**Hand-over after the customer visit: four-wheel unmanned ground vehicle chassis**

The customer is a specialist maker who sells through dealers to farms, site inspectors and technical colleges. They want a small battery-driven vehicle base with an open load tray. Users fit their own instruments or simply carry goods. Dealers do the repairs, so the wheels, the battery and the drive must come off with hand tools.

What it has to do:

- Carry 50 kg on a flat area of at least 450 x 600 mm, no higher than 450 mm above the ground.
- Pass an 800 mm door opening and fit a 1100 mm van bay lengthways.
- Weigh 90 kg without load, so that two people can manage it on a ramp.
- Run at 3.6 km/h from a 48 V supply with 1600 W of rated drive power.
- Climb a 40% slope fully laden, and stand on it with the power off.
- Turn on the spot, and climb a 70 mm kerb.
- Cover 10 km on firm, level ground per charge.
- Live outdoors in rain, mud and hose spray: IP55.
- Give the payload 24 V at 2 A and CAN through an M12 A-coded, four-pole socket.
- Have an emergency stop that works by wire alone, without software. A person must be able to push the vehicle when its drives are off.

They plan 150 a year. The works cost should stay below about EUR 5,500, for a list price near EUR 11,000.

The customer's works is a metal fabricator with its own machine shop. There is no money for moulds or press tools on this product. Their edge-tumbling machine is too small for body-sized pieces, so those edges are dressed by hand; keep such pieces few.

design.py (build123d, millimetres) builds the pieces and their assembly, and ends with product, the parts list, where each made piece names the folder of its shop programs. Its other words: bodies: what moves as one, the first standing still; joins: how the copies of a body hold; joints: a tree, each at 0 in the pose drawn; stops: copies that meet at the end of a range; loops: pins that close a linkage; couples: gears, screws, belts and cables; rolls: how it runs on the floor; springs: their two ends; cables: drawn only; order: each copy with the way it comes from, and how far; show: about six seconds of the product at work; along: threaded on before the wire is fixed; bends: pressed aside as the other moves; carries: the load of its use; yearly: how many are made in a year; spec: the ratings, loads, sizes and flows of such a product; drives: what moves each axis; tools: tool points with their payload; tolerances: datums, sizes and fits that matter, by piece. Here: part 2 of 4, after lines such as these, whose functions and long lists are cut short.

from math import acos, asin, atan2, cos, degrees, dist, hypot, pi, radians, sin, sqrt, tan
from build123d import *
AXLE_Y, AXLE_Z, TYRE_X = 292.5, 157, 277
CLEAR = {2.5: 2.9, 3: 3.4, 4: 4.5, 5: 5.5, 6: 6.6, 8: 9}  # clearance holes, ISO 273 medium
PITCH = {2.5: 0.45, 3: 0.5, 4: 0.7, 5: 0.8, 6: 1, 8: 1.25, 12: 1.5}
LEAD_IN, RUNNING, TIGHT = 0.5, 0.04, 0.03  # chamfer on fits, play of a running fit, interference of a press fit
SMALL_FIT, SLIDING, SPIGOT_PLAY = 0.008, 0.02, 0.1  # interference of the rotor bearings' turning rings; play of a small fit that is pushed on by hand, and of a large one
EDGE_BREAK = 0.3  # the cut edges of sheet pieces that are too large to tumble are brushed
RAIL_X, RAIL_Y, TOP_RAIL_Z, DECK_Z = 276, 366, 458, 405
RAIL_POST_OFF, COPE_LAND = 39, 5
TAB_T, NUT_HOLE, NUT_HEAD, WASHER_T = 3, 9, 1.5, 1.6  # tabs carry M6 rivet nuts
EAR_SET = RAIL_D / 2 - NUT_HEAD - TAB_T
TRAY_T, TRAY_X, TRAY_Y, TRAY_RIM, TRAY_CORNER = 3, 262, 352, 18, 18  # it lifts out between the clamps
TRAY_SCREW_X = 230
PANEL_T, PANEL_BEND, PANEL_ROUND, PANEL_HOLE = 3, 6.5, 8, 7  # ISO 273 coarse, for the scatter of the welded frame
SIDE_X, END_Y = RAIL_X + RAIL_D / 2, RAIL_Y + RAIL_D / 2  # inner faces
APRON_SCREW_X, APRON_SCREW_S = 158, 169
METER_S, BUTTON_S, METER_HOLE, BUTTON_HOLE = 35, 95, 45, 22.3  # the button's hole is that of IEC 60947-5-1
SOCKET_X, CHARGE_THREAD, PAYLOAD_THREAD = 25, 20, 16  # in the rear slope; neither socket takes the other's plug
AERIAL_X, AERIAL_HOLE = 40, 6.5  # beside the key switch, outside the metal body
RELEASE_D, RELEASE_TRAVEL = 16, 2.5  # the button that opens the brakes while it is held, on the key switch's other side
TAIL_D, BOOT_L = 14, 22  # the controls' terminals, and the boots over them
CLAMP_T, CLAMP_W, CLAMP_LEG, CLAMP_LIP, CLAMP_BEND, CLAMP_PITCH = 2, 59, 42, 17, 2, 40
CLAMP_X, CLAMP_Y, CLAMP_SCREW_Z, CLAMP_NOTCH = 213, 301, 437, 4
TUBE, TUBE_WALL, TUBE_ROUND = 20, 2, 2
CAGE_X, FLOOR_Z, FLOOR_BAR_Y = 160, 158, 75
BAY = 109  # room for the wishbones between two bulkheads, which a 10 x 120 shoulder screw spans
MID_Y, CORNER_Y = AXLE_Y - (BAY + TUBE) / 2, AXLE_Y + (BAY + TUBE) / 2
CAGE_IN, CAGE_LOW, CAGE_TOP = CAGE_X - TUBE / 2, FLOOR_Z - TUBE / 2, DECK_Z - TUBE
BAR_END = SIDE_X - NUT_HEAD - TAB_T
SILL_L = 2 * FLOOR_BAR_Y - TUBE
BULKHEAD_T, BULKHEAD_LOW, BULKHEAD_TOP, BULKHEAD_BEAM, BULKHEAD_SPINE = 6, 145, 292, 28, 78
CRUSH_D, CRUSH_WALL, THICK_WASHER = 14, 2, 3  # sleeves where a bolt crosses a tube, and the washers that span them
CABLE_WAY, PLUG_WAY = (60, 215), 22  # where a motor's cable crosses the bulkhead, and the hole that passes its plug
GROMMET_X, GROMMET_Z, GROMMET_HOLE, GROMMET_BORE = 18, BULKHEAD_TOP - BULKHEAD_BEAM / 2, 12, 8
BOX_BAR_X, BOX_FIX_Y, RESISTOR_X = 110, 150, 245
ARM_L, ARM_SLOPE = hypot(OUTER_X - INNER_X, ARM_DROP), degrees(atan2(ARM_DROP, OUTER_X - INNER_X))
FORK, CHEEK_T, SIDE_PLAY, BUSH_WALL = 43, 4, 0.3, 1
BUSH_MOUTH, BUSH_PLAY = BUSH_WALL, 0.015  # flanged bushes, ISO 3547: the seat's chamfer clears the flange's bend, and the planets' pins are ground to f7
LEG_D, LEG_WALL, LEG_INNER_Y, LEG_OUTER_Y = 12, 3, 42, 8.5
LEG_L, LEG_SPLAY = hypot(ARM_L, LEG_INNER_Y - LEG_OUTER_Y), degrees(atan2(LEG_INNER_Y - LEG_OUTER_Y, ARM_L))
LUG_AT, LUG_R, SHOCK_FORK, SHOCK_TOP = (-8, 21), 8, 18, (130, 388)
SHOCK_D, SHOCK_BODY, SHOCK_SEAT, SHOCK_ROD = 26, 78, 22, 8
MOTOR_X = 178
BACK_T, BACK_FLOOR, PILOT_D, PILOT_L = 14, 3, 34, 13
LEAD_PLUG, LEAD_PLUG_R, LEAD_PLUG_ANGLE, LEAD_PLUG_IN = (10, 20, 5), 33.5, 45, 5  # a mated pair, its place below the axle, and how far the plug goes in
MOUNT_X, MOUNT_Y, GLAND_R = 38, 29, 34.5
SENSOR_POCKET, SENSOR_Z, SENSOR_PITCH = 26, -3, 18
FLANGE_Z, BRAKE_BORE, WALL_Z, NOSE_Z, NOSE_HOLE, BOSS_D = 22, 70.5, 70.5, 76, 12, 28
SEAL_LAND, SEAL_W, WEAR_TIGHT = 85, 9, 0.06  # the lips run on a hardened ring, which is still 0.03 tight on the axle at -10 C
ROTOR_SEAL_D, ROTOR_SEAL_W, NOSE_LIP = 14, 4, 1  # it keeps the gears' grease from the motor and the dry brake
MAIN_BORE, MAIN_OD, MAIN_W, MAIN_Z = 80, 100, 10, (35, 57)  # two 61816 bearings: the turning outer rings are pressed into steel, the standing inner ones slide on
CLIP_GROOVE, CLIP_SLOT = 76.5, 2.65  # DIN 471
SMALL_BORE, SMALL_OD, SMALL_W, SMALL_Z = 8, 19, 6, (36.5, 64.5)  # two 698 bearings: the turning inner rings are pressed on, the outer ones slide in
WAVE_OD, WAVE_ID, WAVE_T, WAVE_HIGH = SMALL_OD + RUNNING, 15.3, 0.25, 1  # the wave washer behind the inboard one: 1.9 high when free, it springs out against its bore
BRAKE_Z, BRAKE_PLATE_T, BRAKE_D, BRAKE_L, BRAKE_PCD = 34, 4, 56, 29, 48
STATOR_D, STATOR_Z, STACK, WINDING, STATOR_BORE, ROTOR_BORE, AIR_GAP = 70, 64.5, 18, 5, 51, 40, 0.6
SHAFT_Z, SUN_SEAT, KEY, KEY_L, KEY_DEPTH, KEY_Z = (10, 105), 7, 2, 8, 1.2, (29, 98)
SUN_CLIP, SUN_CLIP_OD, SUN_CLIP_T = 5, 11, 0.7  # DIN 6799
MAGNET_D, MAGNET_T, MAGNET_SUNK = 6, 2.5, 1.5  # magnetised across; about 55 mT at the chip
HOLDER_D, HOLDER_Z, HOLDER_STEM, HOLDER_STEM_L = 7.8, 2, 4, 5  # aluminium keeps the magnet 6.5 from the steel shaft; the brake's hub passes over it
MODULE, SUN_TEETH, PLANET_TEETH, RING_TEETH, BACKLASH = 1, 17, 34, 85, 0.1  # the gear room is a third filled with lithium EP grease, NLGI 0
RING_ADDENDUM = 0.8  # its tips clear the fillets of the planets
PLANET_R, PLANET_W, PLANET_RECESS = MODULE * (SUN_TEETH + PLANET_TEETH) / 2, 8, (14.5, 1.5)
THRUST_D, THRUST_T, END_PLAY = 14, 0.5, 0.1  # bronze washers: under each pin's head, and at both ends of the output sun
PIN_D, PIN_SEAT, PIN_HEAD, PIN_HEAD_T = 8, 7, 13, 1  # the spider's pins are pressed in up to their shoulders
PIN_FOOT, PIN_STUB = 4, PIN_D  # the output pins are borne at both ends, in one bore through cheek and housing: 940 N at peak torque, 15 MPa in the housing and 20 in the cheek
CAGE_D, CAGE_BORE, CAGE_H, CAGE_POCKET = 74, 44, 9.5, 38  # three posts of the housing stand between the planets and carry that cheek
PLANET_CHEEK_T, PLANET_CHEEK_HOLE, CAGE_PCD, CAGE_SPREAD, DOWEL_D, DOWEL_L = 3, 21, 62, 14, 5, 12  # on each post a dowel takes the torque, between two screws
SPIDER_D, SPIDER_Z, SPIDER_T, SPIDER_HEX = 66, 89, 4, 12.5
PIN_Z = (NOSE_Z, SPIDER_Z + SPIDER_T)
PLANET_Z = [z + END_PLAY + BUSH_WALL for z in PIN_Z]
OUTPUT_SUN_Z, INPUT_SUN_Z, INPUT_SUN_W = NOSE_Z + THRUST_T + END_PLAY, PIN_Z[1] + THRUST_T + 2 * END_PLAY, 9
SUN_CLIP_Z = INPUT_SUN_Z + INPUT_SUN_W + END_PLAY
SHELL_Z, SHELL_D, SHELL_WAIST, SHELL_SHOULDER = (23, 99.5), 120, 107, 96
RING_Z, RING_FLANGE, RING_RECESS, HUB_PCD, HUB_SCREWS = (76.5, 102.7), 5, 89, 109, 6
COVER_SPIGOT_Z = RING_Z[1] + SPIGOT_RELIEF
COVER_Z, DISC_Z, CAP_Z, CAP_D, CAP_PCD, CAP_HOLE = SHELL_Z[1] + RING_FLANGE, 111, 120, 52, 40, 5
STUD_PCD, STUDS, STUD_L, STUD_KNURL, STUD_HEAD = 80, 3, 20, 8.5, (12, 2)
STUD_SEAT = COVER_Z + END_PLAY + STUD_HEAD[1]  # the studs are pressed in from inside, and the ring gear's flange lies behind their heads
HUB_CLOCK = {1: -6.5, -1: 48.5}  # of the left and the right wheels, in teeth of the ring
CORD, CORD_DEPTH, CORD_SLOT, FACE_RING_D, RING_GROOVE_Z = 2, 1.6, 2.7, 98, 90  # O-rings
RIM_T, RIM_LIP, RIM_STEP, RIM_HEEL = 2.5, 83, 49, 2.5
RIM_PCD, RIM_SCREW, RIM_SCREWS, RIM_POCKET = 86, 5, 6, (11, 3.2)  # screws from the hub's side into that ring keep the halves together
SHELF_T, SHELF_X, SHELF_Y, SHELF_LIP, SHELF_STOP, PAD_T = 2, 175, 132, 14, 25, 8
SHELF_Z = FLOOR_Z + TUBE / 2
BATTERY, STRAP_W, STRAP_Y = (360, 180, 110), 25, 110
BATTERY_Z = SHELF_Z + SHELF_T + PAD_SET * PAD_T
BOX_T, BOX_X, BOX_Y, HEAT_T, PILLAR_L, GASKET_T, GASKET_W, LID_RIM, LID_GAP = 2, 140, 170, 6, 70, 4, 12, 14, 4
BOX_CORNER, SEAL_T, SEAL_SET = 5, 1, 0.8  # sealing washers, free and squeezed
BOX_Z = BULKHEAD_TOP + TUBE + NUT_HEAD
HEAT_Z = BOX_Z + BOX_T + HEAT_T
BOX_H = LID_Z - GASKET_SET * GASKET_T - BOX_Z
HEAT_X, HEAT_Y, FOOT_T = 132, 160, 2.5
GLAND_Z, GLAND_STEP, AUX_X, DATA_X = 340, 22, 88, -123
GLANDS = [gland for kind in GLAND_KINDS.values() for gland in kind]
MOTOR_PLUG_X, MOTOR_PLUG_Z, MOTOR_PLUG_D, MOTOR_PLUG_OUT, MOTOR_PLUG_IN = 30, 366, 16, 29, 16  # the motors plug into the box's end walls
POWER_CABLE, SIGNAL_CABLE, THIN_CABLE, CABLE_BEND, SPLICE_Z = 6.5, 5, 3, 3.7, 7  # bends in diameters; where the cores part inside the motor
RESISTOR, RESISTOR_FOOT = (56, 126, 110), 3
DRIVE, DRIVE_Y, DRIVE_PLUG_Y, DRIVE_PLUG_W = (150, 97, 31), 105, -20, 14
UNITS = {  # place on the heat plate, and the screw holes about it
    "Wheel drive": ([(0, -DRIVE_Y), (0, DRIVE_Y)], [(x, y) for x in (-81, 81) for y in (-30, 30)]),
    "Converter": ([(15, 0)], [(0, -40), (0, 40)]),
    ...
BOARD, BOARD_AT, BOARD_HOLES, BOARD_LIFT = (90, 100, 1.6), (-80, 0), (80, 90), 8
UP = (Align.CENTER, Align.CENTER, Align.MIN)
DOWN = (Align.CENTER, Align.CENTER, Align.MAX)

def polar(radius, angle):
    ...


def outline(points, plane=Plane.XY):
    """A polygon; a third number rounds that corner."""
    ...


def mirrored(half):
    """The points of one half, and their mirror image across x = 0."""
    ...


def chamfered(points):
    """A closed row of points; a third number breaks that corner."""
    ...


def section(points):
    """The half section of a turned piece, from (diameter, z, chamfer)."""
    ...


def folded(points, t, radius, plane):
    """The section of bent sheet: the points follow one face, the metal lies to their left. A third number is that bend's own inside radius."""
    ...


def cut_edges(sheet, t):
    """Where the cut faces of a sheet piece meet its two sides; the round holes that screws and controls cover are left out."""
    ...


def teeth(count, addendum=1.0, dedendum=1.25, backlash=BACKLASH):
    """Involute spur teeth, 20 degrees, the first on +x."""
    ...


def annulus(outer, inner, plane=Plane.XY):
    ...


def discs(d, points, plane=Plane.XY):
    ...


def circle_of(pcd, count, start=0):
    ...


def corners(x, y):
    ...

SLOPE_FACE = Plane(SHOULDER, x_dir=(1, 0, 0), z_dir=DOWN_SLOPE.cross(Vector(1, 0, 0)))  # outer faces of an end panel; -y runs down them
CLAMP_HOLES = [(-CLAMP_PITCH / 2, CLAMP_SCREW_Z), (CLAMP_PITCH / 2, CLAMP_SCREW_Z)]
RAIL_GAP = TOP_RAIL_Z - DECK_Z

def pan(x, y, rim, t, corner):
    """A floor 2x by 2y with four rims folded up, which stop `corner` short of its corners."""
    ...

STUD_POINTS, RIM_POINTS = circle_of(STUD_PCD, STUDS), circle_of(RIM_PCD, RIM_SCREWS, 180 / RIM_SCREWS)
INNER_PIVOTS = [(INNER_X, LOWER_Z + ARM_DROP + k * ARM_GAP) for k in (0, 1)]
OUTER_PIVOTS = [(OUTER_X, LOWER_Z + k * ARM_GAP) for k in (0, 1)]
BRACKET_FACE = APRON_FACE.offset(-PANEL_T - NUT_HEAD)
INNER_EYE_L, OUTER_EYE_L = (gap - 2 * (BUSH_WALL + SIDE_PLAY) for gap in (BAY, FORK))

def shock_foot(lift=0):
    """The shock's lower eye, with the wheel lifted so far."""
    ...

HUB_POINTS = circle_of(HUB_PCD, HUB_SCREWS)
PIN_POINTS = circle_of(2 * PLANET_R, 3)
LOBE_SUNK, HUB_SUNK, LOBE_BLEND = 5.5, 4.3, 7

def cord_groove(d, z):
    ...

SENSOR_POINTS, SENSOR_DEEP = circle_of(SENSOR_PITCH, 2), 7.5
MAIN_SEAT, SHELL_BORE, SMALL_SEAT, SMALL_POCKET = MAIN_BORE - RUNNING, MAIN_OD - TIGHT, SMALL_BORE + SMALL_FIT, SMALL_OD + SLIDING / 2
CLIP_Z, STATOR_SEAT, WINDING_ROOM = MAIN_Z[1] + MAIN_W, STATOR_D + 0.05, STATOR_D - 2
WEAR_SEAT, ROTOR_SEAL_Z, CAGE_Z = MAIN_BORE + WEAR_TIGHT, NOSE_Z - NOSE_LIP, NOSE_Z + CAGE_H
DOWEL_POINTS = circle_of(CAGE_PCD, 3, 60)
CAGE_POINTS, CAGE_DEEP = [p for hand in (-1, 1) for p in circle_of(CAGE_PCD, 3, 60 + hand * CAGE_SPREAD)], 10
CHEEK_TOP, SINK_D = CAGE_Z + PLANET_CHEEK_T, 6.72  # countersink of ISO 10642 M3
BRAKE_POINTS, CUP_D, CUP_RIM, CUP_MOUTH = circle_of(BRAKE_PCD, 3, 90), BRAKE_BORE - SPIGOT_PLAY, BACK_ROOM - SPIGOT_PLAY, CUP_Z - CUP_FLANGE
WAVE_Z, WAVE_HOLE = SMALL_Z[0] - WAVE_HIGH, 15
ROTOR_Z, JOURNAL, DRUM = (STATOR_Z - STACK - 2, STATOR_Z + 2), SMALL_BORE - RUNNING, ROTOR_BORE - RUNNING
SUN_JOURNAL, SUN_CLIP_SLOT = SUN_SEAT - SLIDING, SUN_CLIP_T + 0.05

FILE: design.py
DRUM_Z, STEM_DEEP = (ROTOR_Z[0] - 1.2, SMALL_Z[1] - 1), HOLDER_STEM_L + 2
SHAFT_OUT = [
    (JOURNAL, SHAFT_Z[0], 0.3), (JOURNAL, SMALL_Z[0] - 1), (SMALL_SEAT, SMALL_Z[0]), (SMALL_SEAT, SMALL_Z[0] + SMALL_W), (11, SMALL_Z[0] + SMALL_W), (11, DRUM_Z[0]),
    (ROTOR_BORE + 3, DRUM_Z[0]), (ROTOR_BORE + 3, ROTOR_Z[0]), (DRUM, ROTOR_Z[0]), (DRUM, DRUM_Z[1], LEAD_IN), (11, DRUM_Z[1]), (11, SMALL_Z[1]),
    (SMALL_SEAT, SMALL_Z[1]), (SMALL_SEAT, WALL_Z), (JOURNAL, WALL_Z + 1), (JOURNAL, INPUT_SUN_Z, 0.2), (SUN_JOURNAL, INPUT_SUN_Z),
    (SUN_JOURNAL, SUN_CLIP_Z), (SUN_CLIP, SUN_CLIP_Z), (SUN_CLIP, SUN_CLIP_Z + SUN_CLIP_SLOT), (SUN_JOURNAL, SUN_CLIP_Z + SUN_CLIP_SLOT), (SUN_JOURNAL, SHAFT_Z[1], 0.3),
]
SHAFT_IN = [(0, SHAFT_Z[1]), (0, SHAFT_Z[0] + STEM_DEEP), (HOLDER_STEM, SHAFT_Z[0] + STEM_DEEP), (HOLDER_STEM, SHAFT_Z[0])]
KEY_FLOORS = [(d / 2 - KEY_DEPTH, z) for d, z in zip((SMALL_BORE, SUN_SEAT), KEY_Z)]


def make_rotor_shaft():
    with BuildPart() as shaft:
        revolve(section(SHAFT_OUT + SHAFT_IN), Axis.Z)
        for floor, z in KEY_FLOORS:  # keyways, DIN 6885
            with BuildSketch(Plane((floor, 0, z), x_dir=(0, 0, 1), z_dir=(1, 0, 0))):
                SlotOverall(KEY_L, KEY)
            extrude(amount=KEY, mode=Mode.SUBTRACT)
    return shaft.part


MAGNET_SEAT, MAGNET_Z, STEM_D, STEM_END = MAGNET_D + 0.05, HOLDER_Z + MAGNET_SUNK, HOLDER_STEM + TIGHT, SHAFT_Z[0] + HOLDER_STEM_L
HOLDER_SECTION = [
    (HOLDER_D, HOLDER_Z, 0.2), (HOLDER_D, SHAFT_Z[0]), (STEM_D, SHAFT_Z[0]), (STEM_D, STEM_END, 0.3), (0, STEM_END), (0, MAGNET_Z), (MAGNET_SEAT, MAGNET_Z), (MAGNET_SEAT, HOLDER_Z),
]


def make_magnet_holder():
    with BuildPart() as holder:
        revolve(section(HOLDER_SECTION), Axis.Z)
    return holder.part


SUN_D, PLANET_D = (MODULE * (count + 2) for count in (SUN_TEETH, PLANET_TEETH))
SUN_KEYWAY, SUN_BORE, PLANET_BORE = SUN_SEAT / 2 + 1, SMALL_BORE + 2 * BUSH_WALL, PIN_D + 2 * BUSH_WALL


def spur_gear(count, bore, low, high):
    with BuildPart() as gear:
        extrude(Plane.XY.offset(low) * teeth(count), high - low)
        revolve(section([(0, low), (bore + 0.6, low), (bore, low + 0.3), (bore, high - 0.3), (bore + 0.6, high), (0, high)]), Axis.Z, mode=Mode.SUBTRACT)
    return gear.part


def make_input_sun():
    """It slides onto its key, and a clip keeps it there."""
    with BuildPart() as sun:
        add(spur_gear(SUN_TEETH, SUN_SEAT, INPUT_SUN_Z, INPUT_SUN_Z + INPUT_SUN_W))
        with Locations((SUN_KEYWAY / 2, 0, INPUT_SUN_Z)):
            Box(SUN_KEYWAY, KEY, INPUT_SUN_W, align=UP, mode=Mode.SUBTRACT)
    return sun.part


def make_output_sun():
    """Its hexagon is pressed into the spider of the first stage."""
    with BuildPart() as sun:
        add(spur_gear(SUN_TEETH, SUN_BORE, OUTPUT_SUN_Z, SPIDER_Z + SPIDER_T))
        with BuildSketch(Plane.XY.offset(SPIDER_Z)):
            Circle(SUN_D)
            RegularPolygon((SPIDER_HEX + TIGHT) / 2, 6, major_radius=False, mode=Mode.SUBTRACT)
        extrude(amount=SPIDER_T, mode=Mode.SUBTRACT)
    return sun.part


def make_planet():
    """It runs between its bush's flange and a washer under the pin's head, both of which lie in the recess."""
    with BuildPart() as planet:
        add(spur_gear(PLANET_TEETH, PLANET_BORE, 0, PLANET_W))
        with Locations((0, 0, PLANET_W)):
            Cylinder(PLANET_RECESS[0] / 2, PLANET_RECESS[1], align=DOWN, mode=Mode.SUBTRACT)
        Cone(PLANET_BORE / 2 + BUSH_MOUTH, PLANET_BORE / 2, BUSH_MOUTH, align=UP, mode=Mode.SUBTRACT)
    return planet.part


PIN_L, PIN_SHANK_D = BUSH_WALL + PLANET_W - PLANET_RECESS[1] + THRUST_T + 2 * END_PLAY, PIN_SEAT + TIGHT
PIN_JOURNAL, PIN_STUB_D = PIN_D - BUSH_PLAY, PIN_STUB + TIGHT
OUTPUT_PIN = [  # z = 0 on the housing's nose
    (0, -PIN_FOOT), (PIN_JOURNAL, -PIN_FOOT, 0.3), (PIN_JOURNAL, PIN_L), (PIN_HEAD, PIN_L), (PIN_HEAD, CAGE_H), (PIN_STUB_D, CAGE_H), (PIN_STUB_D, CAGE_H + PLANET_CHEEK_T, 0.3), (0, CAGE_H + PLANET_CHEEK_T),
]
SPIDER_PIN = [  # z = 0 on its shoulder
    (0, -SPIDER_T), (PIN_SHANK_D, -SPIDER_T, 0.3), (PIN_SHANK_D, 0), (PIN_JOURNAL, 0), (PIN_JOURNAL, PIN_L), (PIN_HEAD, PIN_L), (PIN_HEAD, PIN_L + PIN_HEAD_T), (0, PIN_L + PIN_HEAD_T),
]


def make_output_pin():
    """Its stub is pressed into the cheek, and its foot slides into the housing."""
    with BuildPart() as pin:
        revolve(section(OUTPUT_PIN), Axis.Z)
    return pin.part


def make_spider_pin():
    with BuildPart() as pin:
        revolve(section(SPIDER_PIN), Axis.Z)
    return pin.part


def make_spider():
    with BuildPart() as spider:
        with BuildSketch(Plane.XY.offset(SPIDER_Z)):
            Circle(SPIDER_D / 2)
            RegularPolygon(SPIDER_HEX / 2, 6, major_radius=False, mode=Mode.SUBTRACT)
            add(discs(PIN_SEAT, PIN_POINTS), mode=Mode.SUBTRACT)
        extrude(amount=SPIDER_T)
    return spider.part


RING_BORE = MODULE * (RING_TEETH - 2 * RING_ADDENDUM)
RING_SPIGOT = MAIN_OD - SPIGOT_PLAY
RING_OUT = [(RING_SPIGOT, RING_Z[0], 1), *cord_groove(RING_SPIGOT, RING_GROOVE_Z), (RING_SPIGOT, SHELL_Z[1]), (SHELL_D, SHELL_Z[1], 0.3), (SHELL_D, COVER_Z, 0.3)]
RING_IN = [(RING_RECESS, COVER_Z, 0.3), (RING_RECESS, RING_Z[1]), (RING_BORE, RING_Z[1]), (RING_BORE, RING_Z[0])]


def ring_gaps():
    return teeth(RING_TEETH, 1.25, RING_ADDENDUM, -BACKLASH)


def make_ring_gear():
    with BuildPart() as ring:
        revolve(section([*RING_OUT, *RING_IN[:2], (RING_BORE - 1, RING_Z[1]), (RING_BORE - 1, RING_Z[0])]), Axis.Z)
        extrude(ring_gaps(), COVER_Z, mode=Mode.SUBTRACT)
        extrude(discs(CLEAR[4], HUB_POINTS), COVER_Z, mode=Mode.SUBTRACT)
    return ring.part


SHELL_DEEP, SHELL_COLLAR = 13, 15
SHELL_OUT = [(SHELL_WAIST, SHELL_Z[0], LEAD_IN), (SHELL_WAIST, SHELL_Z[1] - SHELL_COLLAR - 4), (SHELL_D, SHELL_Z[1] - SHELL_COLLAR), (SHELL_D, SHELL_Z[1], LEAD_IN)]
SHELL_IN = [(SHELL_BORE, SHELL_Z[1], 1), (SHELL_BORE, MAIN_Z[1]), (SHELL_SHOULDER, MAIN_Z[1]), (SHELL_SHOULDER, MAIN_Z[0] + MAIN_W), (SHELL_BORE, MAIN_Z[0] + MAIN_W), (SHELL_BORE, SHELL_Z[0], LEAD_IN)]


def make_hub_shell():
    with BuildPart() as shell:
        revolve(section(SHELL_OUT + SHELL_IN), Axis.Z)
        extrude(discs(4, HUB_POINTS, Plane.XY.offset(SHELL_Z[1])), -SHELL_DEEP, mode=Mode.SUBTRACT)
    return shell.part


SHAFT_ROOM, STUD_POCKET = (SUN_D + 3, SHAFT_Z[1] + 1), STUD_HEAD[0] + 0.5
COVER_OUT = [(0, SHAFT_ROOM[1]), SHAFT_ROOM, (SHAFT_ROOM[0], COVER_SPIGOT_Z), (RING_RECESS - RUNNING, COVER_SPIGOT_Z, 0.3), (RING_RECESS - RUNNING, COVER_Z), (SHELL_D, COVER_Z, 0.3), (SHELL_D, DISC_Z, LEAD_IN), (CAP_D, DISC_Z), (CAP_D, CAP_Z, 1), (0, CAP_Z)]
CAP_POINTS, CAP_DEEP = circle_of(CAP_PCD, 6, 30), 8


def make_hub_cover():
    with BuildPart() as cover:
        revolve(section(COVER_OUT), Axis.Z)
        extrude(annulus(FACE_RING_D + CORD_SLOT, FACE_RING_D - CORD_SLOT, Plane.XY.offset(COVER_Z)), CORD_DEPTH, mode=Mode.SUBTRACT)
        extrude(discs(CLEAR[4], HUB_POINTS), DISC_Z, mode=Mode.SUBTRACT)
        extrude(discs(8, HUB_POINTS, Plane.XY.offset(DISC_Z)), -HUB_SUNK, mode=Mode.SUBTRACT)
        extrude(discs(STUD_KNURL, STUD_POINTS), DISC_Z, mode=Mode.SUBTRACT)
        extrude(discs(STUD_POCKET, STUD_POINTS), STUD_SEAT, mode=Mode.SUBTRACT)
        extrude(discs(RIM_POCKET[0], RIM_POINTS, Plane.XY.offset(DISC_Z)), -RIM_POCKET[1], mode=Mode.SUBTRACT)  # room for the heads of the rim's screws
        extrude(discs(CAP_HOLE, CAP_POINTS, Plane.XY.offset(CAP_Z)), -CAP_DEEP, mode=Mode.SUBTRACT)
    return cover.part


# bought parts of the motor
def make_stator():
    with BuildPart() as stack:
        extrude(annulus(STATOR_D, STATOR_BORE, Plane.XY.offset(STATOR_Z)), -STACK)
        with Locations((0, 0, STATOR_Z)):
            with PolarLocations(STATOR_BORE / 2, 18):
                Box(2.4, 1.2, STACK, align=DOWN, mode=Mode.SUBTRACT)  # slot mouths
    return stack.part


def make_end_winding():
    """18 coil heads, potted as one ring; one stands on each end of the stack."""
    with BuildPart() as coils:
        revolve(section([(STATOR_BORE + 2.6, 0), (STATOR_D - 4, 0), (STATOR_D - 4, WINDING, 1.5), (STATOR_BORE + 2.6, WINDING, 1.5)]), Axis.Z)
        with Locations((0, 0, WINDING)):
            with PolarLocations((STATOR_D + STATOR_BORE) / 4, 18):
                Box(10, 1, WINDING * 1.5, mode=Mode.SUBTRACT)
    return coils.part


def make_hall_board():
    top = STATOR_Z - STACK - WINDING
    with BuildPart() as board:
        extrude(annulus(STATOR_D - 6, STATOR_BORE + 2, Plane.XY.offset(top)), -1.2)
        split(bisect_by=Plane.XZ, keep=Keep.TOP)
        with Locations((0, 0, top - 1.2)):
            with PolarLocations(STATOR_BORE / 2 + 0.65, 3, 258, 36):
                Box(1, 2.8, WINDING + 1, align=UP)  # three Hall sensors beside the magnets
    return board.part


def make_magnet_rotor():
    with BuildPart() as rotor:
        extrude(annulus(STATOR_BORE - 2 * AIR_GAP, ROTOR_BORE, Plane.XY.offset(ROTOR_Z[0])), ROTOR_Z[1] - ROTOR_Z[0])
        with Locations((0, 0, ROTOR_Z[0])):
            with PolarLocations(STATOR_BORE / 2 - AIR_GAP, 20):
                Box(5, 0.5, STACK + 4, align=UP, mode=Mode.SUBTRACT)  # between the magnets
    return rotor.part


def make_brake_coil():
    """Coil body, armature and the three sleeves on which it stands."""
    with BuildPart() as coil:
        revolve(section([(15, BRAKE_Z - BRAKE_L), (BRAKE_D, BRAKE_Z - BRAKE_L, LEAD_IN), (BRAKE_D, BRAKE_Z - 8), (BRAKE_D - 1, BRAKE_Z - 8), (BRAKE_D - 1, BRAKE_Z - 5), (15, BRAKE_Z - 5)]), Axis.Z)
        extrude(discs(5.5, BRAKE_POINTS, Plane.XY.offset(BRAKE_Z)), -5)
        extrude(discs(3.2, BRAKE_POINTS), BRAKE_Z, mode=Mode.SUBTRACT)
    return coil.part


def make_brake_disc():
    with BuildPart() as disc:
        revolve(section([(SMALL_BORE, BRAKE_Z - 10), (14, BRAKE_Z - 10), (14, BRAKE_Z - 5), (40.5, BRAKE_Z - 5), (40.5, BRAKE_Z), (SMALL_BORE, BRAKE_Z)]), Axis.Z)
        with Locations((2.5, 0, BRAKE_Z)):
            Box(5, KEY, 10, align=DOWN, mode=Mode.SUBTRACT)
    return disc.part


def make_encoder_board():
    with BuildPart() as board:
        Cylinder(SENSOR_POCKET / 2 - 1, 1.6, align=UP)
        Box(5, 4.4, 2.6, align=UP)
        extrude(discs(CLEAR[2.5], SENSOR_POINTS), 1.6, mode=Mode.SUBTRACT)
    return board.part


PLUG_PARTING = 2  # from the middle of the mated pair, which lies along y


def plug_tongue(tight=0):
    """One corner is cut off as its key."""
    x, z = (LEAD_PLUG[0] + tight) / 2 - 1, LEAD_PLUG[2] - 0.8
    return outline(chamfered([(-x, 0.8), (x, 0.8), (x, z, 1.2), (-x, z)]), Plane.XZ.offset(-PLUG_PARTING))


def make_lead_plug():
    with BuildPart() as plug:
        with Locations((0, PLUG_PARTING, 0)):
            Box(LEAD_PLUG[0], LEAD_PLUG[1] / 2 - PLUG_PARTING, LEAD_PLUG[2], align=(Align.CENTER, Align.MIN, Align.MIN))
        extrude(plug_tongue(TIGHT), LEAD_PLUG_IN, dir=(0, -1, 0))
    return plug.part


def make_lead_socket():
    with BuildPart() as socket:
        with Locations((0, PLUG_PARTING, 0)):
            Box(LEAD_PLUG[0], LEAD_PLUG[1] / 2 + PLUG_PARTING, LEAD_PLUG[2], align=(Align.CENTER, Align.MAX, Align.MIN))
        extrude(plug_tongue(), LEAD_PLUG_IN, dir=(0, -1, 0), mode=Mode.SUBTRACT)
    return socket.part


def make_wave_washer():
    crest = (WAVE_HIGH - WAVE_T) / 2
    edges = [Edge.make_spline([(*polar(d / 2, a), crest + crest * cos(radians(3 * a))) for a in range(0, 360, 10)], periodic=True) for d in (WAVE_ID, WAVE_OD)]
    with BuildPart() as washer:
        extrude(Face.make_surface_from_curves(*edges), WAVE_T, dir=(0, 0, 1))
    return washer.part


def make_sun_clip():
    with BuildPart() as clip:
        with BuildSketch():
            add(annulus(SUN_CLIP_OD, SUN_CLIP))
            Rectangle(4.1, SUN_CLIP_OD, align=(Align.CENTER, Align.MAX), mode=Mode.SUBTRACT)
            add(discs(3, mirrored([polar(SUN_CLIP / 2, 25)])), mode=Mode.SUBTRACT)
        extrude(amount=SUN_CLIP_T)
    return clip.part


def make_wheel_stud():
    """z = 0 under its head."""
    (head, high), knurl, grip = STUD_HEAD, STUD_KNURL + 2 * TIGHT, DISC_Z - STUD_SEAT - 0.4
    return turned([(0, -high), (head, -high, 0.3), (head, 0), (knurl, 0), (knurl, grip), (8, grip), (8, STUD_L, 0.6), (0, STUD_L)])


def make_key():
    with BuildPart() as key:
        with BuildSketch():
            SlotOverall(KEY_L, KEY)
        extrude(amount=KEY)
    return key.part


def shaft_seal(inner, outer, width, dust_lip):
    """DIN 3760: z = 0 on the air side, and the sprung lip faces the grease at +z."""
    case = [(0.93, 0), (1, 0.1), (1, 0.9), (0.93, 1), (0.8, 1), (0.78, 0.28), (0.42, 0.28)]
    lip = [(0.4, 0.94), (0.27, 0.94), (0, 0.72), (0.25, 0.28), *([(0.25, 0.2), (0, 0.1), (0, 0.04)] if dust_lip else []), (0.27, 0)]
    with BuildPart() as seal:
        revolve(section([(inner + (outer - inner) * across, width * along) for across, along in case + lip]), Axis.Z)
    return seal.part


def make_lip_seal():
    return shaft_seal(SEAL_LAND, MAIN_OD, SEAL_W, True)


def make_rotor_seal():
    return shaft_seal(JOURNAL, ROTOR_SEAL_D, ROTOR_SEAL_W, False)


def make_circlip():
    with BuildPart() as clip:
        with BuildSketch():
            with Locations((0, 1.5)):
                Circle(CLIP_GROOVE / 2 + 5.9)
            with Locations((0, -CLIP_GROOVE / 2 - 2.5)):
                RectangleRounded(21, 10, 2)
            Circle(CLIP_GROOVE / 2, mode=Mode.SUBTRACT)
            Rectangle(9.3, MAIN_OD, align=(Align.CENTER, Align.MAX), mode=Mode.SUBTRACT)
            add(discs(3, mirrored([(7.6, -CLIP_GROOVE / 2 - 4)])), mode=Mode.SUBTRACT)
        extrude(amount=2.5)
    return clip.part


# ================================================================ battery and control box
def make_battery_shelf(edge_break=EDGE_BREAK):
    """A drawer: the pack is set into it on the bench, between two stops, and they slide in together."""
    stop = BATTERY[0] / 2 + 1 + SHELF_T
    with BuildPart() as shelf:
        extrude(folded([(-SHELF_Y, SHELF_LIP), (-SHELF_Y, 0), (SHELF_Y, 0), (SHELF_Y, SHELF_LIP)], SHELF_T, SHELF_T, Plane.YZ), SHELF_X, both=True)
        extrude(folded([(-stop, SHELF_STOP), (-stop, 0), (stop, 0), (stop, SHELF_STOP)], SHELF_T, SHELF_T, Plane.XZ), BATTERY[1] / 2 - 4, both=True)
        extrude(discs(CLEAR[6], corners(CAGE_X, STRAP_Y)), SHELF_T, mode=Mode.SUBTRACT)
        extrude(discs(70, [(x, 0) for x in (-90, 0, 90)]), SHELF_T, mode=Mode.SUBTRACT)  # drains
        if edge_break:
            chamfer(cut_edges(shelf, SHELF_T), edge_break)
    return shelf.part


def make_battery_pad():
    """It lies along the shelf, over a floor bar."""
    with BuildPart() as pad:
        with BuildSketch():
            RectangleRounded(2 * SHELF_X, TUBE, 4)
        extrude(amount=PAD_T)
    return pad.part


def make_battery_strap():
    y, top = BATTERY[1] / 2 + 1 + SHELF_T, BATTERY_Z + BATTERY[2] - SHELF_Z - SHELF_T
    half = [(STRAP_Y + 11, 0), (y - SHELF_T, 0), (y - SHELF_T, top)]
    with BuildPart() as strap:
        extrude(folded(mirrored(half)[::-1], SHELF_T, SHELF_T, Plane.YZ), STRAP_W / 2, both=True)
        extrude(discs(CLEAR[6], [(0, -STRAP_Y), (0, STRAP_Y)]), SHELF_T, mode=Mode.SUBTRACT)
    return strap.part


BATTERY_PLUG = (AUX_X, BATTERY[1] / 2 + 22, 65)
PORT_D, PORT_L, CHARGE_FUSE_D, CHARGE_FUSE_L = 12, 8, 16, 50  # the pack's charging port, and the fused plug on it


def make_battery():
    with BuildPart() as pack:
        Box(*BATTERY, align=UP)
        fillet(pack.edges().filter_by(Axis.X), 4)
        with Locations((BATTERY_PLUG[0], BATTERY[1] / 2, BATTERY_PLUG[2])):
            Box(18, 44, 40)  # keyed 100 A plug in its socket, IP67
        with Locations(*[(x, BATTERY[1] / 2, BATTERY_PLUG[2]) for x in (0, DATA_X)]):
            Box(14, 44, 16)  # plugs of the key switch and the data lead, IP67
        extrude(discs(PORT_D, [(GROMMET_X, BATTERY_PLUG[2])], Plane.XZ), -BATTERY[1] / 2 - PORT_L)
        with Locations((-BATTERY[0] / 2, 0, 70)):
            Box(56, 100, 10)  # handle
            with Locations((-10, 0, 0)):
                Box(20, 80, 10, mode=Mode.SUBTRACT)
    return pack.part


def make_charge_fuse():
    """It screws onto the pack's port, so that none of the charging lead lies ahead of it; z = 0 on the pack's wall."""
    d, length = CHARGE_FUSE_D, CHARGE_FUSE_L
    return turned([(PORT_D, 0), (d, 0, LEAD_IN), (d, 10, LEAD_IN), (d - 2, 10), (d - 2, length - 8), (SIGNAL_CABLE + 3, length), (0, length), (0, PORT_L), (PORT_D, PORT_L)])


BOX_POINTS = corners(BOX_BAR_X, BOX_FIX_Y)


def make_control_box():
    with BuildPart() as box:
        add(pan(BOX_X, BOX_Y, BOX_H, BOX_T, BOX_CORNER))
        extrude(discs(CLEAR[6], BOX_POINTS), BOX_T, mode=Mode.SUBTRACT)
        for x, end, z in GLANDS:
            extrude(discs(12.2, [(x, z - BOX_Z)], Plane.XZ), -end * BOX_Y, mode=Mode.SUBTRACT)
        extrude(discs(MOTOR_PLUG_D + 0.3, mirrored([(MOTOR_PLUG_X, MOTOR_PLUG_Z - BOX_Z)]), Plane.XZ), BOX_Y, both=True, mode=Mode.SUBTRACT)
    return box.part


def make_box_corner():
    """Welded in, it closes a corner of the folded box."""
    with BuildPart() as bar:
        Box(BOX_CORNER, BOX_CORNER, BOX_H, align=UP)
    return bar.part


def make_box_lid():
    with BuildPart() as lid:
        add(pan(BOX_X + LID_GAP + BOX_T, BOX_Y + LID_GAP + BOX_T, LID_RIM, BOX_T, 2 * BOX_T + 0.3))
        extrude(discs(CLEAR[6], BOX_POINTS), BOX_T, mode=Mode.SUBTRACT)
    return lid.part


def make_lid_gasket():
    x, y = (2 * (half + LID_GAP - BOX_T) for half in (BOX_X, BOX_Y))
    with BuildPart() as gasket:
        with BuildSketch():
            RectangleRounded(x, y, 2)
            RectangleRounded(x - 2 * GASKET_W, y - 2 * GASKET_W, 3, mode=Mode.SUBTRACT)
        extrude(amount=GASKET_T)
    return gasket.part


UNIT_SCREWS = [(x + u, y + v) for places, holes in UNITS.values() for x, y in places for u, v in holes]
BOARD_POINTS = corners(BOARD_HOLES[0] / 2, BOARD_HOLES[1] / 2)
BOARD_POSTS = [(BOARD_AT[0] + x, BOARD_AT[1] + y) for x, y in BOARD_POINTS]

def make_heat_plate():
    with BuildPart() as plate:
        with BuildSketch():
            RectangleRounded(2 * HEAT_X, 2 * HEAT_Y, 6)
            add(discs(CLEAR[6], BOX_POINTS), mode=Mode.SUBTRACT)
            add(discs(4, UNIT_SCREWS), mode=Mode.SUBTRACT)
            add(discs(3, BOARD_POSTS), mode=Mode.SUBTRACT)
        extrude(amount=HEAT_T)
    return plate.part


def make_controller_board():
    with BuildPart() as board:
        with BuildSketch():
            Rectangle(*BOARD[:2])
            add(discs(3.2, BOARD_POINTS), mode=Mode.SUBTRACT)
        extrude(amount=BOARD[2])
    return board.part


def footed_case(name, size, foot):
    """A bought unit's case on its screwing foot."""
    with BuildPart() as case:
        Box(*size, align=UP)
        fillet(case.edges().filter_by(Axis.Z), 3)
        Box(*foot, FOOT_T, align=UP)
        extrude(discs(CLEAR[4], UNITS[name][1]), FOOT_T, mode=Mode.SUBTRACT)
    return case.part


def make_wheel_drive():
    """Its plugs pull upward: two for the motors, and two through which supply and bus are looped."""
    with BuildPart() as drive:
        add(footed_case("Wheel drive", DRIVE, (DRIVE[0] + 22, 76)))
        with Locations((0, 0, DRIVE[2])):
            with Locations((0, 17)):
                with GridLocations(8, 0, 17, 1):
                    Box(4, 50, 8, mode=Mode.SUBTRACT)  # fins
            with Locations(*mirrored([(60, DRIVE_PLUG_Y)])):
                Box(22, DRIVE_PLUG_W, 12, align=UP)
            with Locations(*mirrored([(MOTOR_PLUG_X, DRIVE_PLUG_Y)])):
                Box(26, DRIVE_PLUG_W, 18, align=UP)
    return drive.part


def make_brake_chopper():
    return footed_case("Brake chopper", (30, 52, 27), (16, 76))


def make_brake_resistor():
    """It stands across the floor bars, in the open air of the side bay."""
    with BuildPart() as resistor:
        Box(*RESISTOR, align=UP)
        with Locations((0, 0, RESISTOR_FOOT)):
            with GridLocations(RESISTOR[0], 9, 2, 13):
                Box(32, 6, RESISTOR[2], align=UP, mode=Mode.SUBTRACT)  # fins
        Box(24, 2 * FLOOR_BAR_Y + TUBE, RESISTOR_FOOT, align=UP)
        extrude(discs(CLEAR[6], [(0, -FLOOR_BAR_Y), (0, FLOOR_BAR_Y)]), RESISTOR_FOOT, mode=Mode.SUBTRACT)
    return resistor.part


def make_converter():
    with BuildPart() as unit:
        add(footed_case("Converter", (70, 66, 32), (30, 92)))
        with Locations((0, 0, 32)):
            with GridLocations(7, 0, 8, 1):
                Box(3.5, 66, 8, mode=Mode.SUBTRACT)
    return unit.part


def make_contactor():
    with BuildPart() as unit:
        add(footed_case("Contactor", (38, 56, 36), (24, 82)))
        with Locations((0, -15, 36), (0, 15, 36)):
            Cylinder(6, 5, align=UP)
            Cylinder(3, 12, align=UP)  # M6 studs
    return unit.part


def make_fuse():
    return footed_case("Fuse", (24, 52, 30), (16, 76))


def make_converter_fuse():
    return footed_case("Converter fuse", (14, 34, 22), (12, 58))


def make_receiver():
    return footed_case("Receiver", (28, 46, 16), (16, 70))


def make_aerial():
    with BuildPart() as aerial:
        revolve(section([(0, -9), (6.35, -9), (6.35, 0), (11, 0), (11, 10), (9, 12), (8, 36, 2), (0, 36)]), Axis.Z)
    return aerial.part


# controls in the end panels; z = 0 on the panel's outer face
METER_DEEP, KEY_DEEP, SOCKET_DEEP, RELEASE_DEEP = 30, 38, 20, 26  # to the ends of their tails


def make_stop_body():
    with BuildPart() as body:
        revolve(section([(0, -46), (19, -46), (19, -18), (22, -18), (22, 0), (29.5, 0), (29.5, 6), (20, 6), (20, -2), (0, -2)]), Axis.Z)
        fillet(body.faces().sort_by(Axis.Z)[-1].outer_wire().edges(), 2.5)  # the collar's round shoulder
    return body.part


def make_stop_head():
    with BuildPart() as head:
        revolve(outline([(0, 3), (9.9, 3), (9.9, 11), (13.7, 11), (13.7, 23), (20, 23, 1), (20, 31, 3), (0, 33)], Plane.XZ), Axis.Z)
    return head.part


def make_contact_block():
    with BuildPart() as block:
        with Locations((0, 0, -20)):
            Box(30, 38, 28, align=DOWN)
            Cylinder(9.5, 26, align=DOWN, mode=Mode.SUBTRACT)
    return block.part


def make_meter():
    with BuildPart() as meter:
        revolve(section([(0, -METER_DEEP), (TAIL_D, -METER_DEEP), (TAIL_D, -22), (METER_HOLE - 1, -22, 1), (METER_HOLE - 1, 0), (55, 0), (55, 1), (48, 3.5), (45, 3.5), (45, 3), (0, 3)]), Axis.Z)  # with a wide bevel round its face
        with Locations((0, 1, 3)):
            Box(29, 19, 1, align=DOWN, mode=Mode.SUBTRACT)
        with Locations((0, -19, 3)):
            Cylinder(5.5, 0.8, align=UP)  # its one key
    return meter.part


def make_meter_display():
    with BuildPart() as display:
        with Locations((0, 1, 3)):
            Box(29, 19, 1, align=DOWN)
    return display.part


def make_key_switch():
    with BuildPart() as switch:
        revolve(section([(0, -KEY_DEEP), (TAIL_D, -KEY_DEEP), (TAIL_D, -31), (20, -31), (20, -18), (22, -18), (22, 0), (28, 0), (28, 4, 1), (16, 4), (16, 7, 1), (0, 7)]), Axis.Z)
        with Locations((0, 0, 7)):
            Box(2, 8, 6, align=DOWN, mode=Mode.SUBTRACT)
    return switch.part


def make_release_body():
    d, floor = RELEASE_D, -0.5 - RELEASE_TRAVEL
    return turned([(0, -RELEASE_DEEP), (d - 2, -RELEASE_DEEP), (d - 2, -15), (d, -15), (d, 0), (d + 2, 0), (d + 2, 2, 0.8), (d - 3.8, 2), (d - 3.8, floor), (0, floor)])


def make_release_button():
    return turned([(0, -0.5), (RELEASE_D - 4, -0.5), (RELEASE_D - 4, 2.3, 0.25), (0, 2.3)])


def capped_socket(d):
    with BuildPart() as socket:
        revolve(section([(0, -SOCKET_DEEP), (TAIL_D, -SOCKET_DEEP), (TAIL_D, -13), (d, -13), (d, 0), (d + 4, 0), (d + 4, 2.5), (d + 2, 2.5), (d + 2, 9, 1), (0, 9)]), Axis.Z)
    return socket.part


def make_panel_socket():
    return capped_socket(CHARGE_THREAD)


def make_payload_socket():
    return capped_socket(PAYLOAD_THREAD)


def make_terminal_boot():
    """z = 0 at the end of the tail that it is stretched over; its neck grips the cable."""
    mouth = TAIL_D - 0.4
    return turned([(mouth, 6), (TAIL_D + 3, 6), (TAIL_D + 3, -10), (SIGNAL_CABLE + 3, -17), (SIGNAL_CABLE + 3, -BOOT_L), (SIGNAL_CABLE, -BOOT_L), (SIGNAL_CABLE, -16), (mouth, -9)])


# ================================================================ standard parts
SOCKET_HEADS = {2.5: (4.5, 2), 3: (5.5, 2.5), 4: (7, 3), 5: (8.5, 4), 6: (10, 5), 8: (13, 6)}  # ISO 4762: head, key
BUTTON_HEADS = {3: (5.7, 1.65, 2), 5: (9.5, 2.75, 3), 6: (10.5, 3.3, 4)}  # ISO 7380: head, height, key
SHOULDER_SCREWS = {8: (13, 5.5, 4, 6, 2.6, 11), 10: (16, 7, 5, 8, 2.6, 13)}  # ISO 7379: head, height, key, thread, its neck and its length
INNER_SHOULDER, OUTER_SHOULDER = BAY + 2 * BULKHEAD_T - 1, FORK + 2 * CHEEK_T - 1  # 1 short of the grip, so that the nut clamps the sleeve


def hexagon(across, z=0):
    with BuildSketch(Plane.XY.offset(z)) as flats:
        RegularPolygon(across / 2, 6, major_radius=False)
    return flats.sketch


def cap_screw(d, length):
    head, key = SOCKET_HEADS[d]
    with BuildPart() as screw:
        revolve(section([(0, -length), (d, -length, d / 10), (d, 0), (head, 0), (head, d, d / 12), (0, d)]), Axis.Z)
        extrude(hexagon(key, d), -0.55 * d, mode=Mode.SUBTRACT)
    return screw.part


def button_screw(d, length):
    head, high, key = BUTTON_HEADS[d]
    with BuildPart() as screw:
        revolve(section([(0, -length), (d, -length, d / 10), (d, 0), (head, 0), (head, 0.25 * high), (0.8 * head, 0.7 * high), (0.5 * head, high), (0, high)]), Axis.Z)
        extrude(hexagon(key, high), -0.6 * high, mode=Mode.SUBTRACT)
    return screw.part


def sunk_screw(d, length):
    head = 2.24 * d
    with BuildPart() as screw:
        revolve(section([(0, -length), (d, -length, d / 10), (d, (d - head) / 2), (head, 0), (0, 0)]), Axis.Z)
        extrude(hexagon(BUTTON_HEADS[d][2]), -0.37 * d, mode=Mode.SUBTRACT)
    return screw.part


def shoulder_screw(d, length):
    head, high, key, m, neck, tail = SHOULDER_SCREWS[d]
    root, shoulder = m - 1.4 * PITCH[m], d - SLIDING
    with BuildPart() as screw:
        revolve(section([(0, -length - tail), (m, -length - tail, m / 10), (m, -length - neck), (root, -length - neck), (root, -length), (shoulder, -length, 0.3), (shoulder, 0), (head, 0), (head, high, LEAD_IN), (0, high)]), Axis.Z)
        extrude(hexagon(key, high), -0.6 * high, mode=Mode.SUBTRACT)
    return screw.part


def nut(d, across, high, collar=0):
    with BuildPart() as body:
        extrude(hexagon(across), high)
        if collar:
            Cylinder(0.47 * across, high + collar, align=UP)
        Cylinder(d / 2, high + collar, align=UP, mode=Mode.SUBTRACT)
    return body.part


def make_dome_nut():
    with BuildPart() as body:
        extrude(hexagon(13), 6.4)
        revolve(outline([(0, 0), (6.15, 0), (6.15, 16, 6), (0, 16)], Plane.XZ), Axis.Z)
        Cylinder(4, 10.5, align=UP, mode=Mode.SUBTRACT)
    return body.part


def turned(points):
    with BuildPart() as part:
        revolve(section(points), Axis.Z)
    return part.part


def ring(inner, outer, high):
    return turned([(inner, 0), (outer, 0), (outer, high), (inner, high)])


def pin(d, length):
    return turned([(0, 0), (d, 0, d / 16), (d, length, d / 16), (0, length)])


def flanged_bush(bore, length, flange):
    return turned([(bore + RUNNING, BUSH_WALL - length), (bore + 2 * BUSH_WALL, BUSH_WALL - length, 0.3), (bore + 2 * BUSH_WALL, 0), (flange, 0), (flange, BUSH_WALL), (bore + RUNNING, BUSH_WALL, 0.5)])


def o_ring(bore):
    with BuildPart() as cord:
        Torus((bore + CORD) / 2, CORD / 2)
    return cord.part


def standoff(d, across, length, stud):
    with BuildPart() as post:
        extrude(hexagon(across), length)
        Cylinder(d / 2, stud, align=DOWN)
        with Locations((0, 0, length)):
            Cylinder(d / 2, min(2.5 * d, length - 1.5), align=DOWN, mode=Mode.SUBTRACT)
    return post.part


def make_rivet_nut():
    return turned([(6, -14), (NUT_HOLE, -14, 0.4), (NUT_HOLE, 0), (13, 0), (13, NUT_HEAD), (7.2, NUT_HEAD), (7.2, -7.5), (6, -7.5)])


def make_gland(cable):
    """Tightened on its cable."""
    with BuildPart() as gland:
        extrude(hexagon(14), 4.6)
        extrude(hexagon(14, 7), 8)
        revolve(section([(0, -6), (12, -6), (12, 0), (11.6, 0), (11.6, 15), (13.6, 15), (13.6, 19, 2), (0, 19)]), Axis.Z)
        Cylinder(cable / 2, 40, mode=Mode.SUBTRACT)
    return gland.part


def make_motor_socket():
    """Fitted from inside, with its lead; z = 0 on the box's outer face."""
    d, flange = MOTOR_PLUG_D, -BOX_T - SEAL_SET
    return turned([(0, -MOTOR_PLUG_IN), (d - 3, -MOTOR_PLUG_IN), (d - 3, flange - 3), (d + 4, flange - 3), (d + 4, flange), (d, flange), (d, 12), (0, 12)])


def make_motor_plug():
    d = MOTOR_PLUG_D
    return turned([(d, 5), (d + 3, 5), (d + 3, 15, 0.5), (d - 1, 15), (d - 4, MOTOR_PLUG_OUT), (0, MOTOR_PLUG_OUT), (0, 12), (d, 12)])


def make_grommet(hole, bore):
    return turned([(bore, -2), (hole + 4, -2, 1), (hole + 4, 0), (hole, 0), (hole, BULKHEAD_T), (hole + 1.6, BULKHEAD_T), (hole - 1, BULKHEAD_T + 2.5), (bore, BULKHEAD_T + 2.5)])


# ================================================================ places
CORNERS = [(side, end) for end in (-1, 1) for side in (1, -1)]
CORNER_NAMES = ["front left", "front right", "rear left", "rear right"]
FLIP, UPRIGHT, HERE = Rot(180, 0, 0), Rot(90, 0, 0), Location()
HALF_TURNS = [HERE, Rot(0, 0, 180)]


def lift(z):
    return Pos(0, 0, z)


def at(points, z=0, turn=HERE):
    return [Pos(x, y, z) * turn for x, y in points]


def each(frames, places):
    return [frame * place for frame in frames for place in places]


def facing(origin, z_dir, x_dir=(1, 0, 0)):
    return Plane(origin, x_dir=x_dir, z_dir=z_dir).location


def pivots(points, out=0, turn=HERE):
    """On the pivots (x, z) of every corner, z pointing to the nearer end of the vehicle."""
    return [facing((side * x, end * (AXLE_Y + out), z), (0, end, 0)) * turn for side, end in CORNERS for x, z in points]


ENDS = each(HALF_TURNS, [Pos(0, -END_Y, 0)])
SIDES = each(HALF_TURNS, [Rot(0, 0, 90) * Pos(0, -SIDE_X, 0)])
EAR_ROWS = ((0, CLAMP_X, RAIL_Y), (90, CLAMP_Y, RAIL_X), (180, CLAMP_X, RAIL_Y), (270, CLAMP_Y, RAIL_X))
EARS = [Rot(0, 0, turn) * Pos(hand * along, -out, 0) for turn, along, out in EAR_ROWS for hand in (-1, 1)]
BRACKETS = each(ENDS, at([(-APRON_SCREW_X, 0), (APRON_SCREW_X, 0)]))
BAR_ENDS = [facing((hand * BAR_END, y, FLOOR_Z), (hand, 0, 0), (0, 1, 0)) for hand in (1, -1) for y in (-FLOOR_BAR_Y, FLOOR_BAR_Y)]
EAR_NUTS = each(EARS, [facing((x, -EAR_SET - TAB_T, z), (0, -1, 0)) for x, z in CLAMP_HOLES])
LOW_NUTS = each(BRACKETS, [BRACKET_FACE.location * Pos(0, -APRON_SCREW_S)]) + each(BAR_ENDS, [lift(TAB_T)])
WASHERS = each(EAR_NUTS, [lift(NUT_HEAD + PANEL_T + CLAMP_T)]) + each(LOW_NUTS, [lift(NUT_HEAD + PANEL_T)])
ALONG_Y = Rot(0, 0, 90)

BAYS = [Pos(0, end * AXLE_Y, 0) * Rot(0, 0, 90 - 90 * side) for side, end in CORNERS]  # +x points to the wheel
ARMS = each(BAYS, [Location((x, 0, z), (0, ARM_SLOPE, 0)) for x, z in INNER_PIVOTS])
SHOCK_EYES = [shock_foot(), SHOCK_TOP]
SHOCKS = each(BAYS, [facing((SHOCK_EYES[0][0], 0, SHOCK_EYES[0][1]), (SHOCK_TOP[0] - SHOCK_EYES[0][0], 0, SHOCK_TOP[1] - SHOCK_EYES[0][1]), (SHOCK_TOP[1] - SHOCK_EYES[0][1], 0, SHOCK_EYES[0][0] - SHOCK_TOP[0]))])
LUG_Y = [hand * (SHOCK_FORK + TAB_T) / 2 for hand in (-1, 1)]
MOTORS = each(BAYS, [facing((MOTOR_X, 0, AXLE_Z), (1, 0, 0), (0, 1, 0))])
HUBS = [motor * Rot(0, 0, HUB_CLOCK[side] * 360 / RING_TEETH) for motor, (side, end) in zip(MOTORS, CORNERS)]
RIMS = each(HUBS, [lift(DISC_Z + RIM_T)])
PLANETS = each(MOTORS, [Rot(0, 0, turn) * Pos(PLANET_R, 0, z) * Rot(0, 0, (180 - turn * RING_TEETH) / PLANET_TEETH) for z in PLANET_Z for turn in (0, 120, 240)])
SLOPES = each(ENDS, [SLOPE_FACE.location])
STOP, METER, KEY_SWITCH = SLOPES[0] * Pos(0, -BUTTON_S), SLOPES[0] * Pos(0, -METER_S), SLOPES[1] * Pos(0, -BUTTON_S)
CHARGE, PAYLOAD, AERIAL, RELEASE = each(SLOPES[1:], at([(-SOCKET_X, -METER_S), (SOCKET_X, -METER_S), (AERIAL_X, -BUTTON_S), (-AERIAL_X, -BUTTON_S)]))
LEAD_PAIRS = {hand: Rot(0, 0, hand * LEAD_PLUG_ANGLE - 90) * Pos(LEAD_PLUG_R, 0, CUP_MOUTH - LEAD_PLUG[2]) * Rot(0, 0, 90 - 90 * hand) for hand in (1, -1)}  # phases, sensors
BOX_GLANDS = {gland: facing((gland[0], gland[1] * BOX_Y, gland[2]), (0, gland[1], 0)) for gland in GLANDS}
MOTOR_SOCKETS = [facing((side * MOTOR_PLUG_X, end * BOX_Y, MOTOR_PLUG_Z), (0, end, 0)) for side, end in CORNERS]
MOTOR_GLANDS = each(MOTORS, at([(0, GLAND_R)], 0, FLIP))
RESISTOR_POINTS, RESISTOR_Z = [(RESISTOR_X, -FLOOR_BAR_Y), (RESISTOR_X, FLOOR_BAR_Y)], SHELF_Z + NUT_HEAD
BOARD_Z, STRAP_Z = HEAT_Z + BOARD_LIFT, SHELF_Z + SHELF_T
TRAY_POINTS, STRAP_BOLTS = corners(TRAY_SCREW_X, MID_Y), corners(CAGE_X, STRAP_Y)


def eye_bushes(x, length):
    return each(ARMS, [facing((x, hand * length / 2, 0), (0, hand, 0)) for hand in (-1, 1)])


PLACES = {
    # frame
    "Floor bar": at([(0, -FLOOR_BAR_Y), (0, FLOOR_BAR_Y)], FLOOR_Z),
    "Bar cap": BAR_ENDS,
    "Sill": at([(x, -SILL_L / 2) for x in (-CAGE_X, CAGE_X, 0)], FLOOR_Z, ALONG_Y),
    "Strap sill": [Pos(side * CAGE_X, end * (FLOOR_BAR_Y + TUBE / 2), FLOOR_Z) * Rot(0, 0, 90 * end) for side, end in CORNERS],
    "Keel": [Pos(0, end * (FLOOR_BAR_Y + TUBE / 2), FLOOR_Z) * Rot(0, 0, 90 * end) for end in (-1, 1)],
    "Crush sleeve": at(STRAP_BOLTS, CAGE_LOW) + at(TRAY_POINTS, CAGE_TOP),
    "Post": [Pos(side * CAGE_X, end * y, CAGE_LOW) * Rot(0, -90, 0) for y in (MID_Y, CORNER_Y) for side, end in CORNERS],
    "Bulkhead": each(HALF_TURNS, [Pos(0, y, 0) * UPRIGHT for y in (BAY / 2 - AXLE_Y + BULKHEAD_T, -BAY / 2 - AXLE_Y)]),
    "Box bar": at([(-BOX_BAR_X, 0), (BOX_BAR_X, 0)], BULKHEAD_TOP + TUBE / 2, ALONG_Y),
    "Deck beam": at([(CAGE_X, 0), (-CAGE_X, 0)], DECK_Z - TUBE / 2, ALONG_Y),
    "Deck bar": at([(0, -MID_Y), (0, MID_Y)], DECK_Z - TUBE / 2),
    "Outrigger": [Pos(0, end * MID_Y, DECK_Z - TUBE / 2) * Rot(0, 0, 90 - 90 * side) for side, end in CORNERS],
    "Shock tab": each(BAYS, [Pos(SHOCK_TOP[0], y, SHOCK_TOP[1]) * UPRIGHT for y in LUG_Y]),
    "Apron bracket": BRACKETS,
    "Rail half": each([lift(DECK_Z), lift(TOP_RAIL_Z)], HALF_TURNS),
    "Rail post": [place * Pos(hand * RAIL_POST_OFF, 0, DECK_Z + RAIL_GAP / 2) * Rot(0, 90, 0) for place, hand in zip(EARS, (1, -1) * 4)],
    "Ear plate": EARS,
    "Rivet nut": EAR_NUTS + LOW_NUTS + at(BOX_POINTS, BOX_Z - NUT_HEAD) + at(RESISTOR_POINTS, SHELF_Z),
    # body
    "Front panel": ENDS[:1],
    "Rear panel": ENDS[1:],
    "Side panel": SIDES,
    "Rail clamp": EARS,
    "Panel washer": WASHERS,
    "Panel screw": each(WASHERS, [lift(WASHER_T)]),
    "Tray": [lift(DECK_Z)],
    "Tray screw": at(TRAY_POINTS, DECK_Z + TRAY_T),
    "Wide washer": at(STRAP_BOLTS, CAGE_LOW, FLIP) + at(TRAY_POINTS, CAGE_TOP, FLIP),
    "Tray nut": at(TRAY_POINTS, CAGE_TOP - THICK_WASHER, FLIP),
    # suspension, corner by corner
    "Inner eye": each(ARMS, [UPRIGHT]),
    "Outer eye": each(ARMS, [Pos(ARM_L, 0, 0) * UPRIGHT]),
    "Arm leg": each(ARMS, [facing((0, hand * LEG_INNER_Y, 0), (*polar(1, hand * (90 - LEG_SPLAY)), 0), (*polar(1, -hand * LEG_SPLAY), 0)) for hand in (-1, 1)]),
    "Shock lug": each(ARMS[1::2], [Pos(ARM_L, y, 0) * UPRIGHT for y in LUG_Y]),
    "Inner bush": eye_bushes(0, INNER_EYE_L),
    "Outer bush": eye_bushes(ARM_L, OUTER_EYE_L),
    "Inner sleeve": pivots(INNER_PIVOTS),
    "Inner bolt": pivots(INNER_PIVOTS, BAY / 2 + BULKHEAD_T),
    "Inner washer": pivots(INNER_PIVOTS, -BAY / 2 - BULKHEAD_T, FLIP),
    "Inner nut": pivots(INNER_PIVOTS, -BAY / 2 - BULKHEAD_T - WASHER_T, FLIP),
    "Outer sleeve": pivots(OUTER_PIVOTS),
    "Outer bolt": pivots(OUTER_PIVOTS, FORK / 2 + CHEEK_T),
    "Outer washer": pivots(OUTER_PIVOTS, -FORK / 2 - CHEEK_T, FLIP),
    "Outer nut": pivots(OUTER_PIVOTS, -FORK / 2 - CHEEK_T - WASHER_T, FLIP),
    "Shock sleeve": pivots(SHOCK_EYES),
    "Shock bolt": pivots(SHOCK_EYES, SHOCK_FORK / 2 + TAB_T),
    "Shock nut": pivots(SHOCK_EYES, -SHOCK_FORK / 2 - TAB_T, FLIP),
    "Carrier cheek": each(BAYS, [Pos(0, hand * (FORK + CHEEK_T) / 2, 0) * UPRIGHT for hand in (-1, 1)]),
    "Carrier web": MOTORS,
    **{name: SHOCKS for name in ("Shock body", "Shock rod", "Shock buffer", "Preload ring")},
    "Coil spring": each(SHOCKS, [lift(SHOCK_SEAT)]),
    "Cable grommet": [facing((side * CABLE_WAY[0], end * (AXLE_Y - BAY / 2 - BULKHEAD_T), CABLE_WAY[1]), (0, end, 0)) for side, end in CORNERS],
    "Grommet": [facing((k * GROMMET_X, end * AXLE_Y + hand * BAY / 2, GROMMET_Z), (0, hand, 0)) for end, hand, row in ((-1, -1, (-1, 0)), (1, -1, (0, 1)), (1, 1, (-1, 0, 1))) for k in row],
    # hub motors and wheels, corner by corner
    **{name: MOTORS for name in ("Motor back", "Motor housing", "Wear ring", "Planet cheek", "Brake plate", "Rotor shaft", "Magnet holder", "Input sun", "Output sun", "Spider", "Stator", "Hall board", "Magnet rotor", "Brake coil", "Brake disc")},
    **{name: HUBS for name in ("Hub shell", "Ring gear", "Hub cover")},
    "End winding": each(MOTORS, [lift(STATOR_Z), lift(STATOR_Z - STACK) * FLIP]),
    "Planet": PLANETS,
    "Planet bush": each(PLANETS, [FLIP]),
    "Output pin": each(MOTORS, at(PIN_POINTS, PIN_Z[0])),
    "Cheek dowel": each(MOTORS, at(DOWEL_POINTS, CHEEK_TOP - DOWEL_L)),
    "Cheek screw": each(MOTORS, at(CAGE_POINTS, CHEEK_TOP)),
    "Spider pin": each(MOTORS, at(PIN_POINTS, PIN_Z[1])),
    "Planet washer": each(PLANETS, [lift(PLANET_W - PLANET_RECESS[1])]),
    "Sun washer": each(MOTORS, [lift(NOSE_Z), lift(PIN_Z[1] + END_PLAY)]),
    "Sun clip": each(MOTORS, [lift(SUN_CLIP_Z)]),
    "Wave washer": each(MOTORS, [lift(WAVE_Z)]),
    "Sun bush": each(MOTORS, [lift(OUTPUT_SUN_Z + 2)]),
    "Key": each(MOTORS, [facing((floor, 0, z), (1, 0, 0), (0, 0, 1)) for floor, z in KEY_FLOORS]),
    **{f"Rotor bearing {race}": each(MOTORS, [lift(z) for z in SMALL_Z]) for race in ("inner", "outer")},
    **{f"Wheel bearing {race}": each(MOTORS, [lift(z) for z in MAIN_Z]) for race in ("inner", "outer")},
    "Circlip": each(MOTORS, [lift(CLIP_Z + 0.05)]),
    "Lip seal": each(MOTORS, [lift(MAIN_Z[0] - SEAL_W)]),
    "Rotor seal": each(MOTORS, [lift(ROTOR_SEAL_Z - ROTOR_SEAL_W)]),
    "Back O-ring": each(MOTORS, [lift(BACK_T + CORD_DEPTH / 2)]),
    "Hub O-ring": each(MOTORS, [lift(RING_GROOVE_Z + CORD_SLOT / 2), lift(COVER_Z + CORD_DEPTH / 2)]),
    "Encoder magnet": each(MOTORS, [lift(MAGNET_Z - MAGNET_T)]),
    "Encoder board": each(MOTORS, [lift(SENSOR_Z)]),
    "Encoder screw": each(MOTORS, at(SENSOR_POINTS, SENSOR_Z + 1.6)),
    "Brake screw": each(MOTORS, at(BRAKE_POINTS, BRAKE_Z - BRAKE_L, FLIP)),
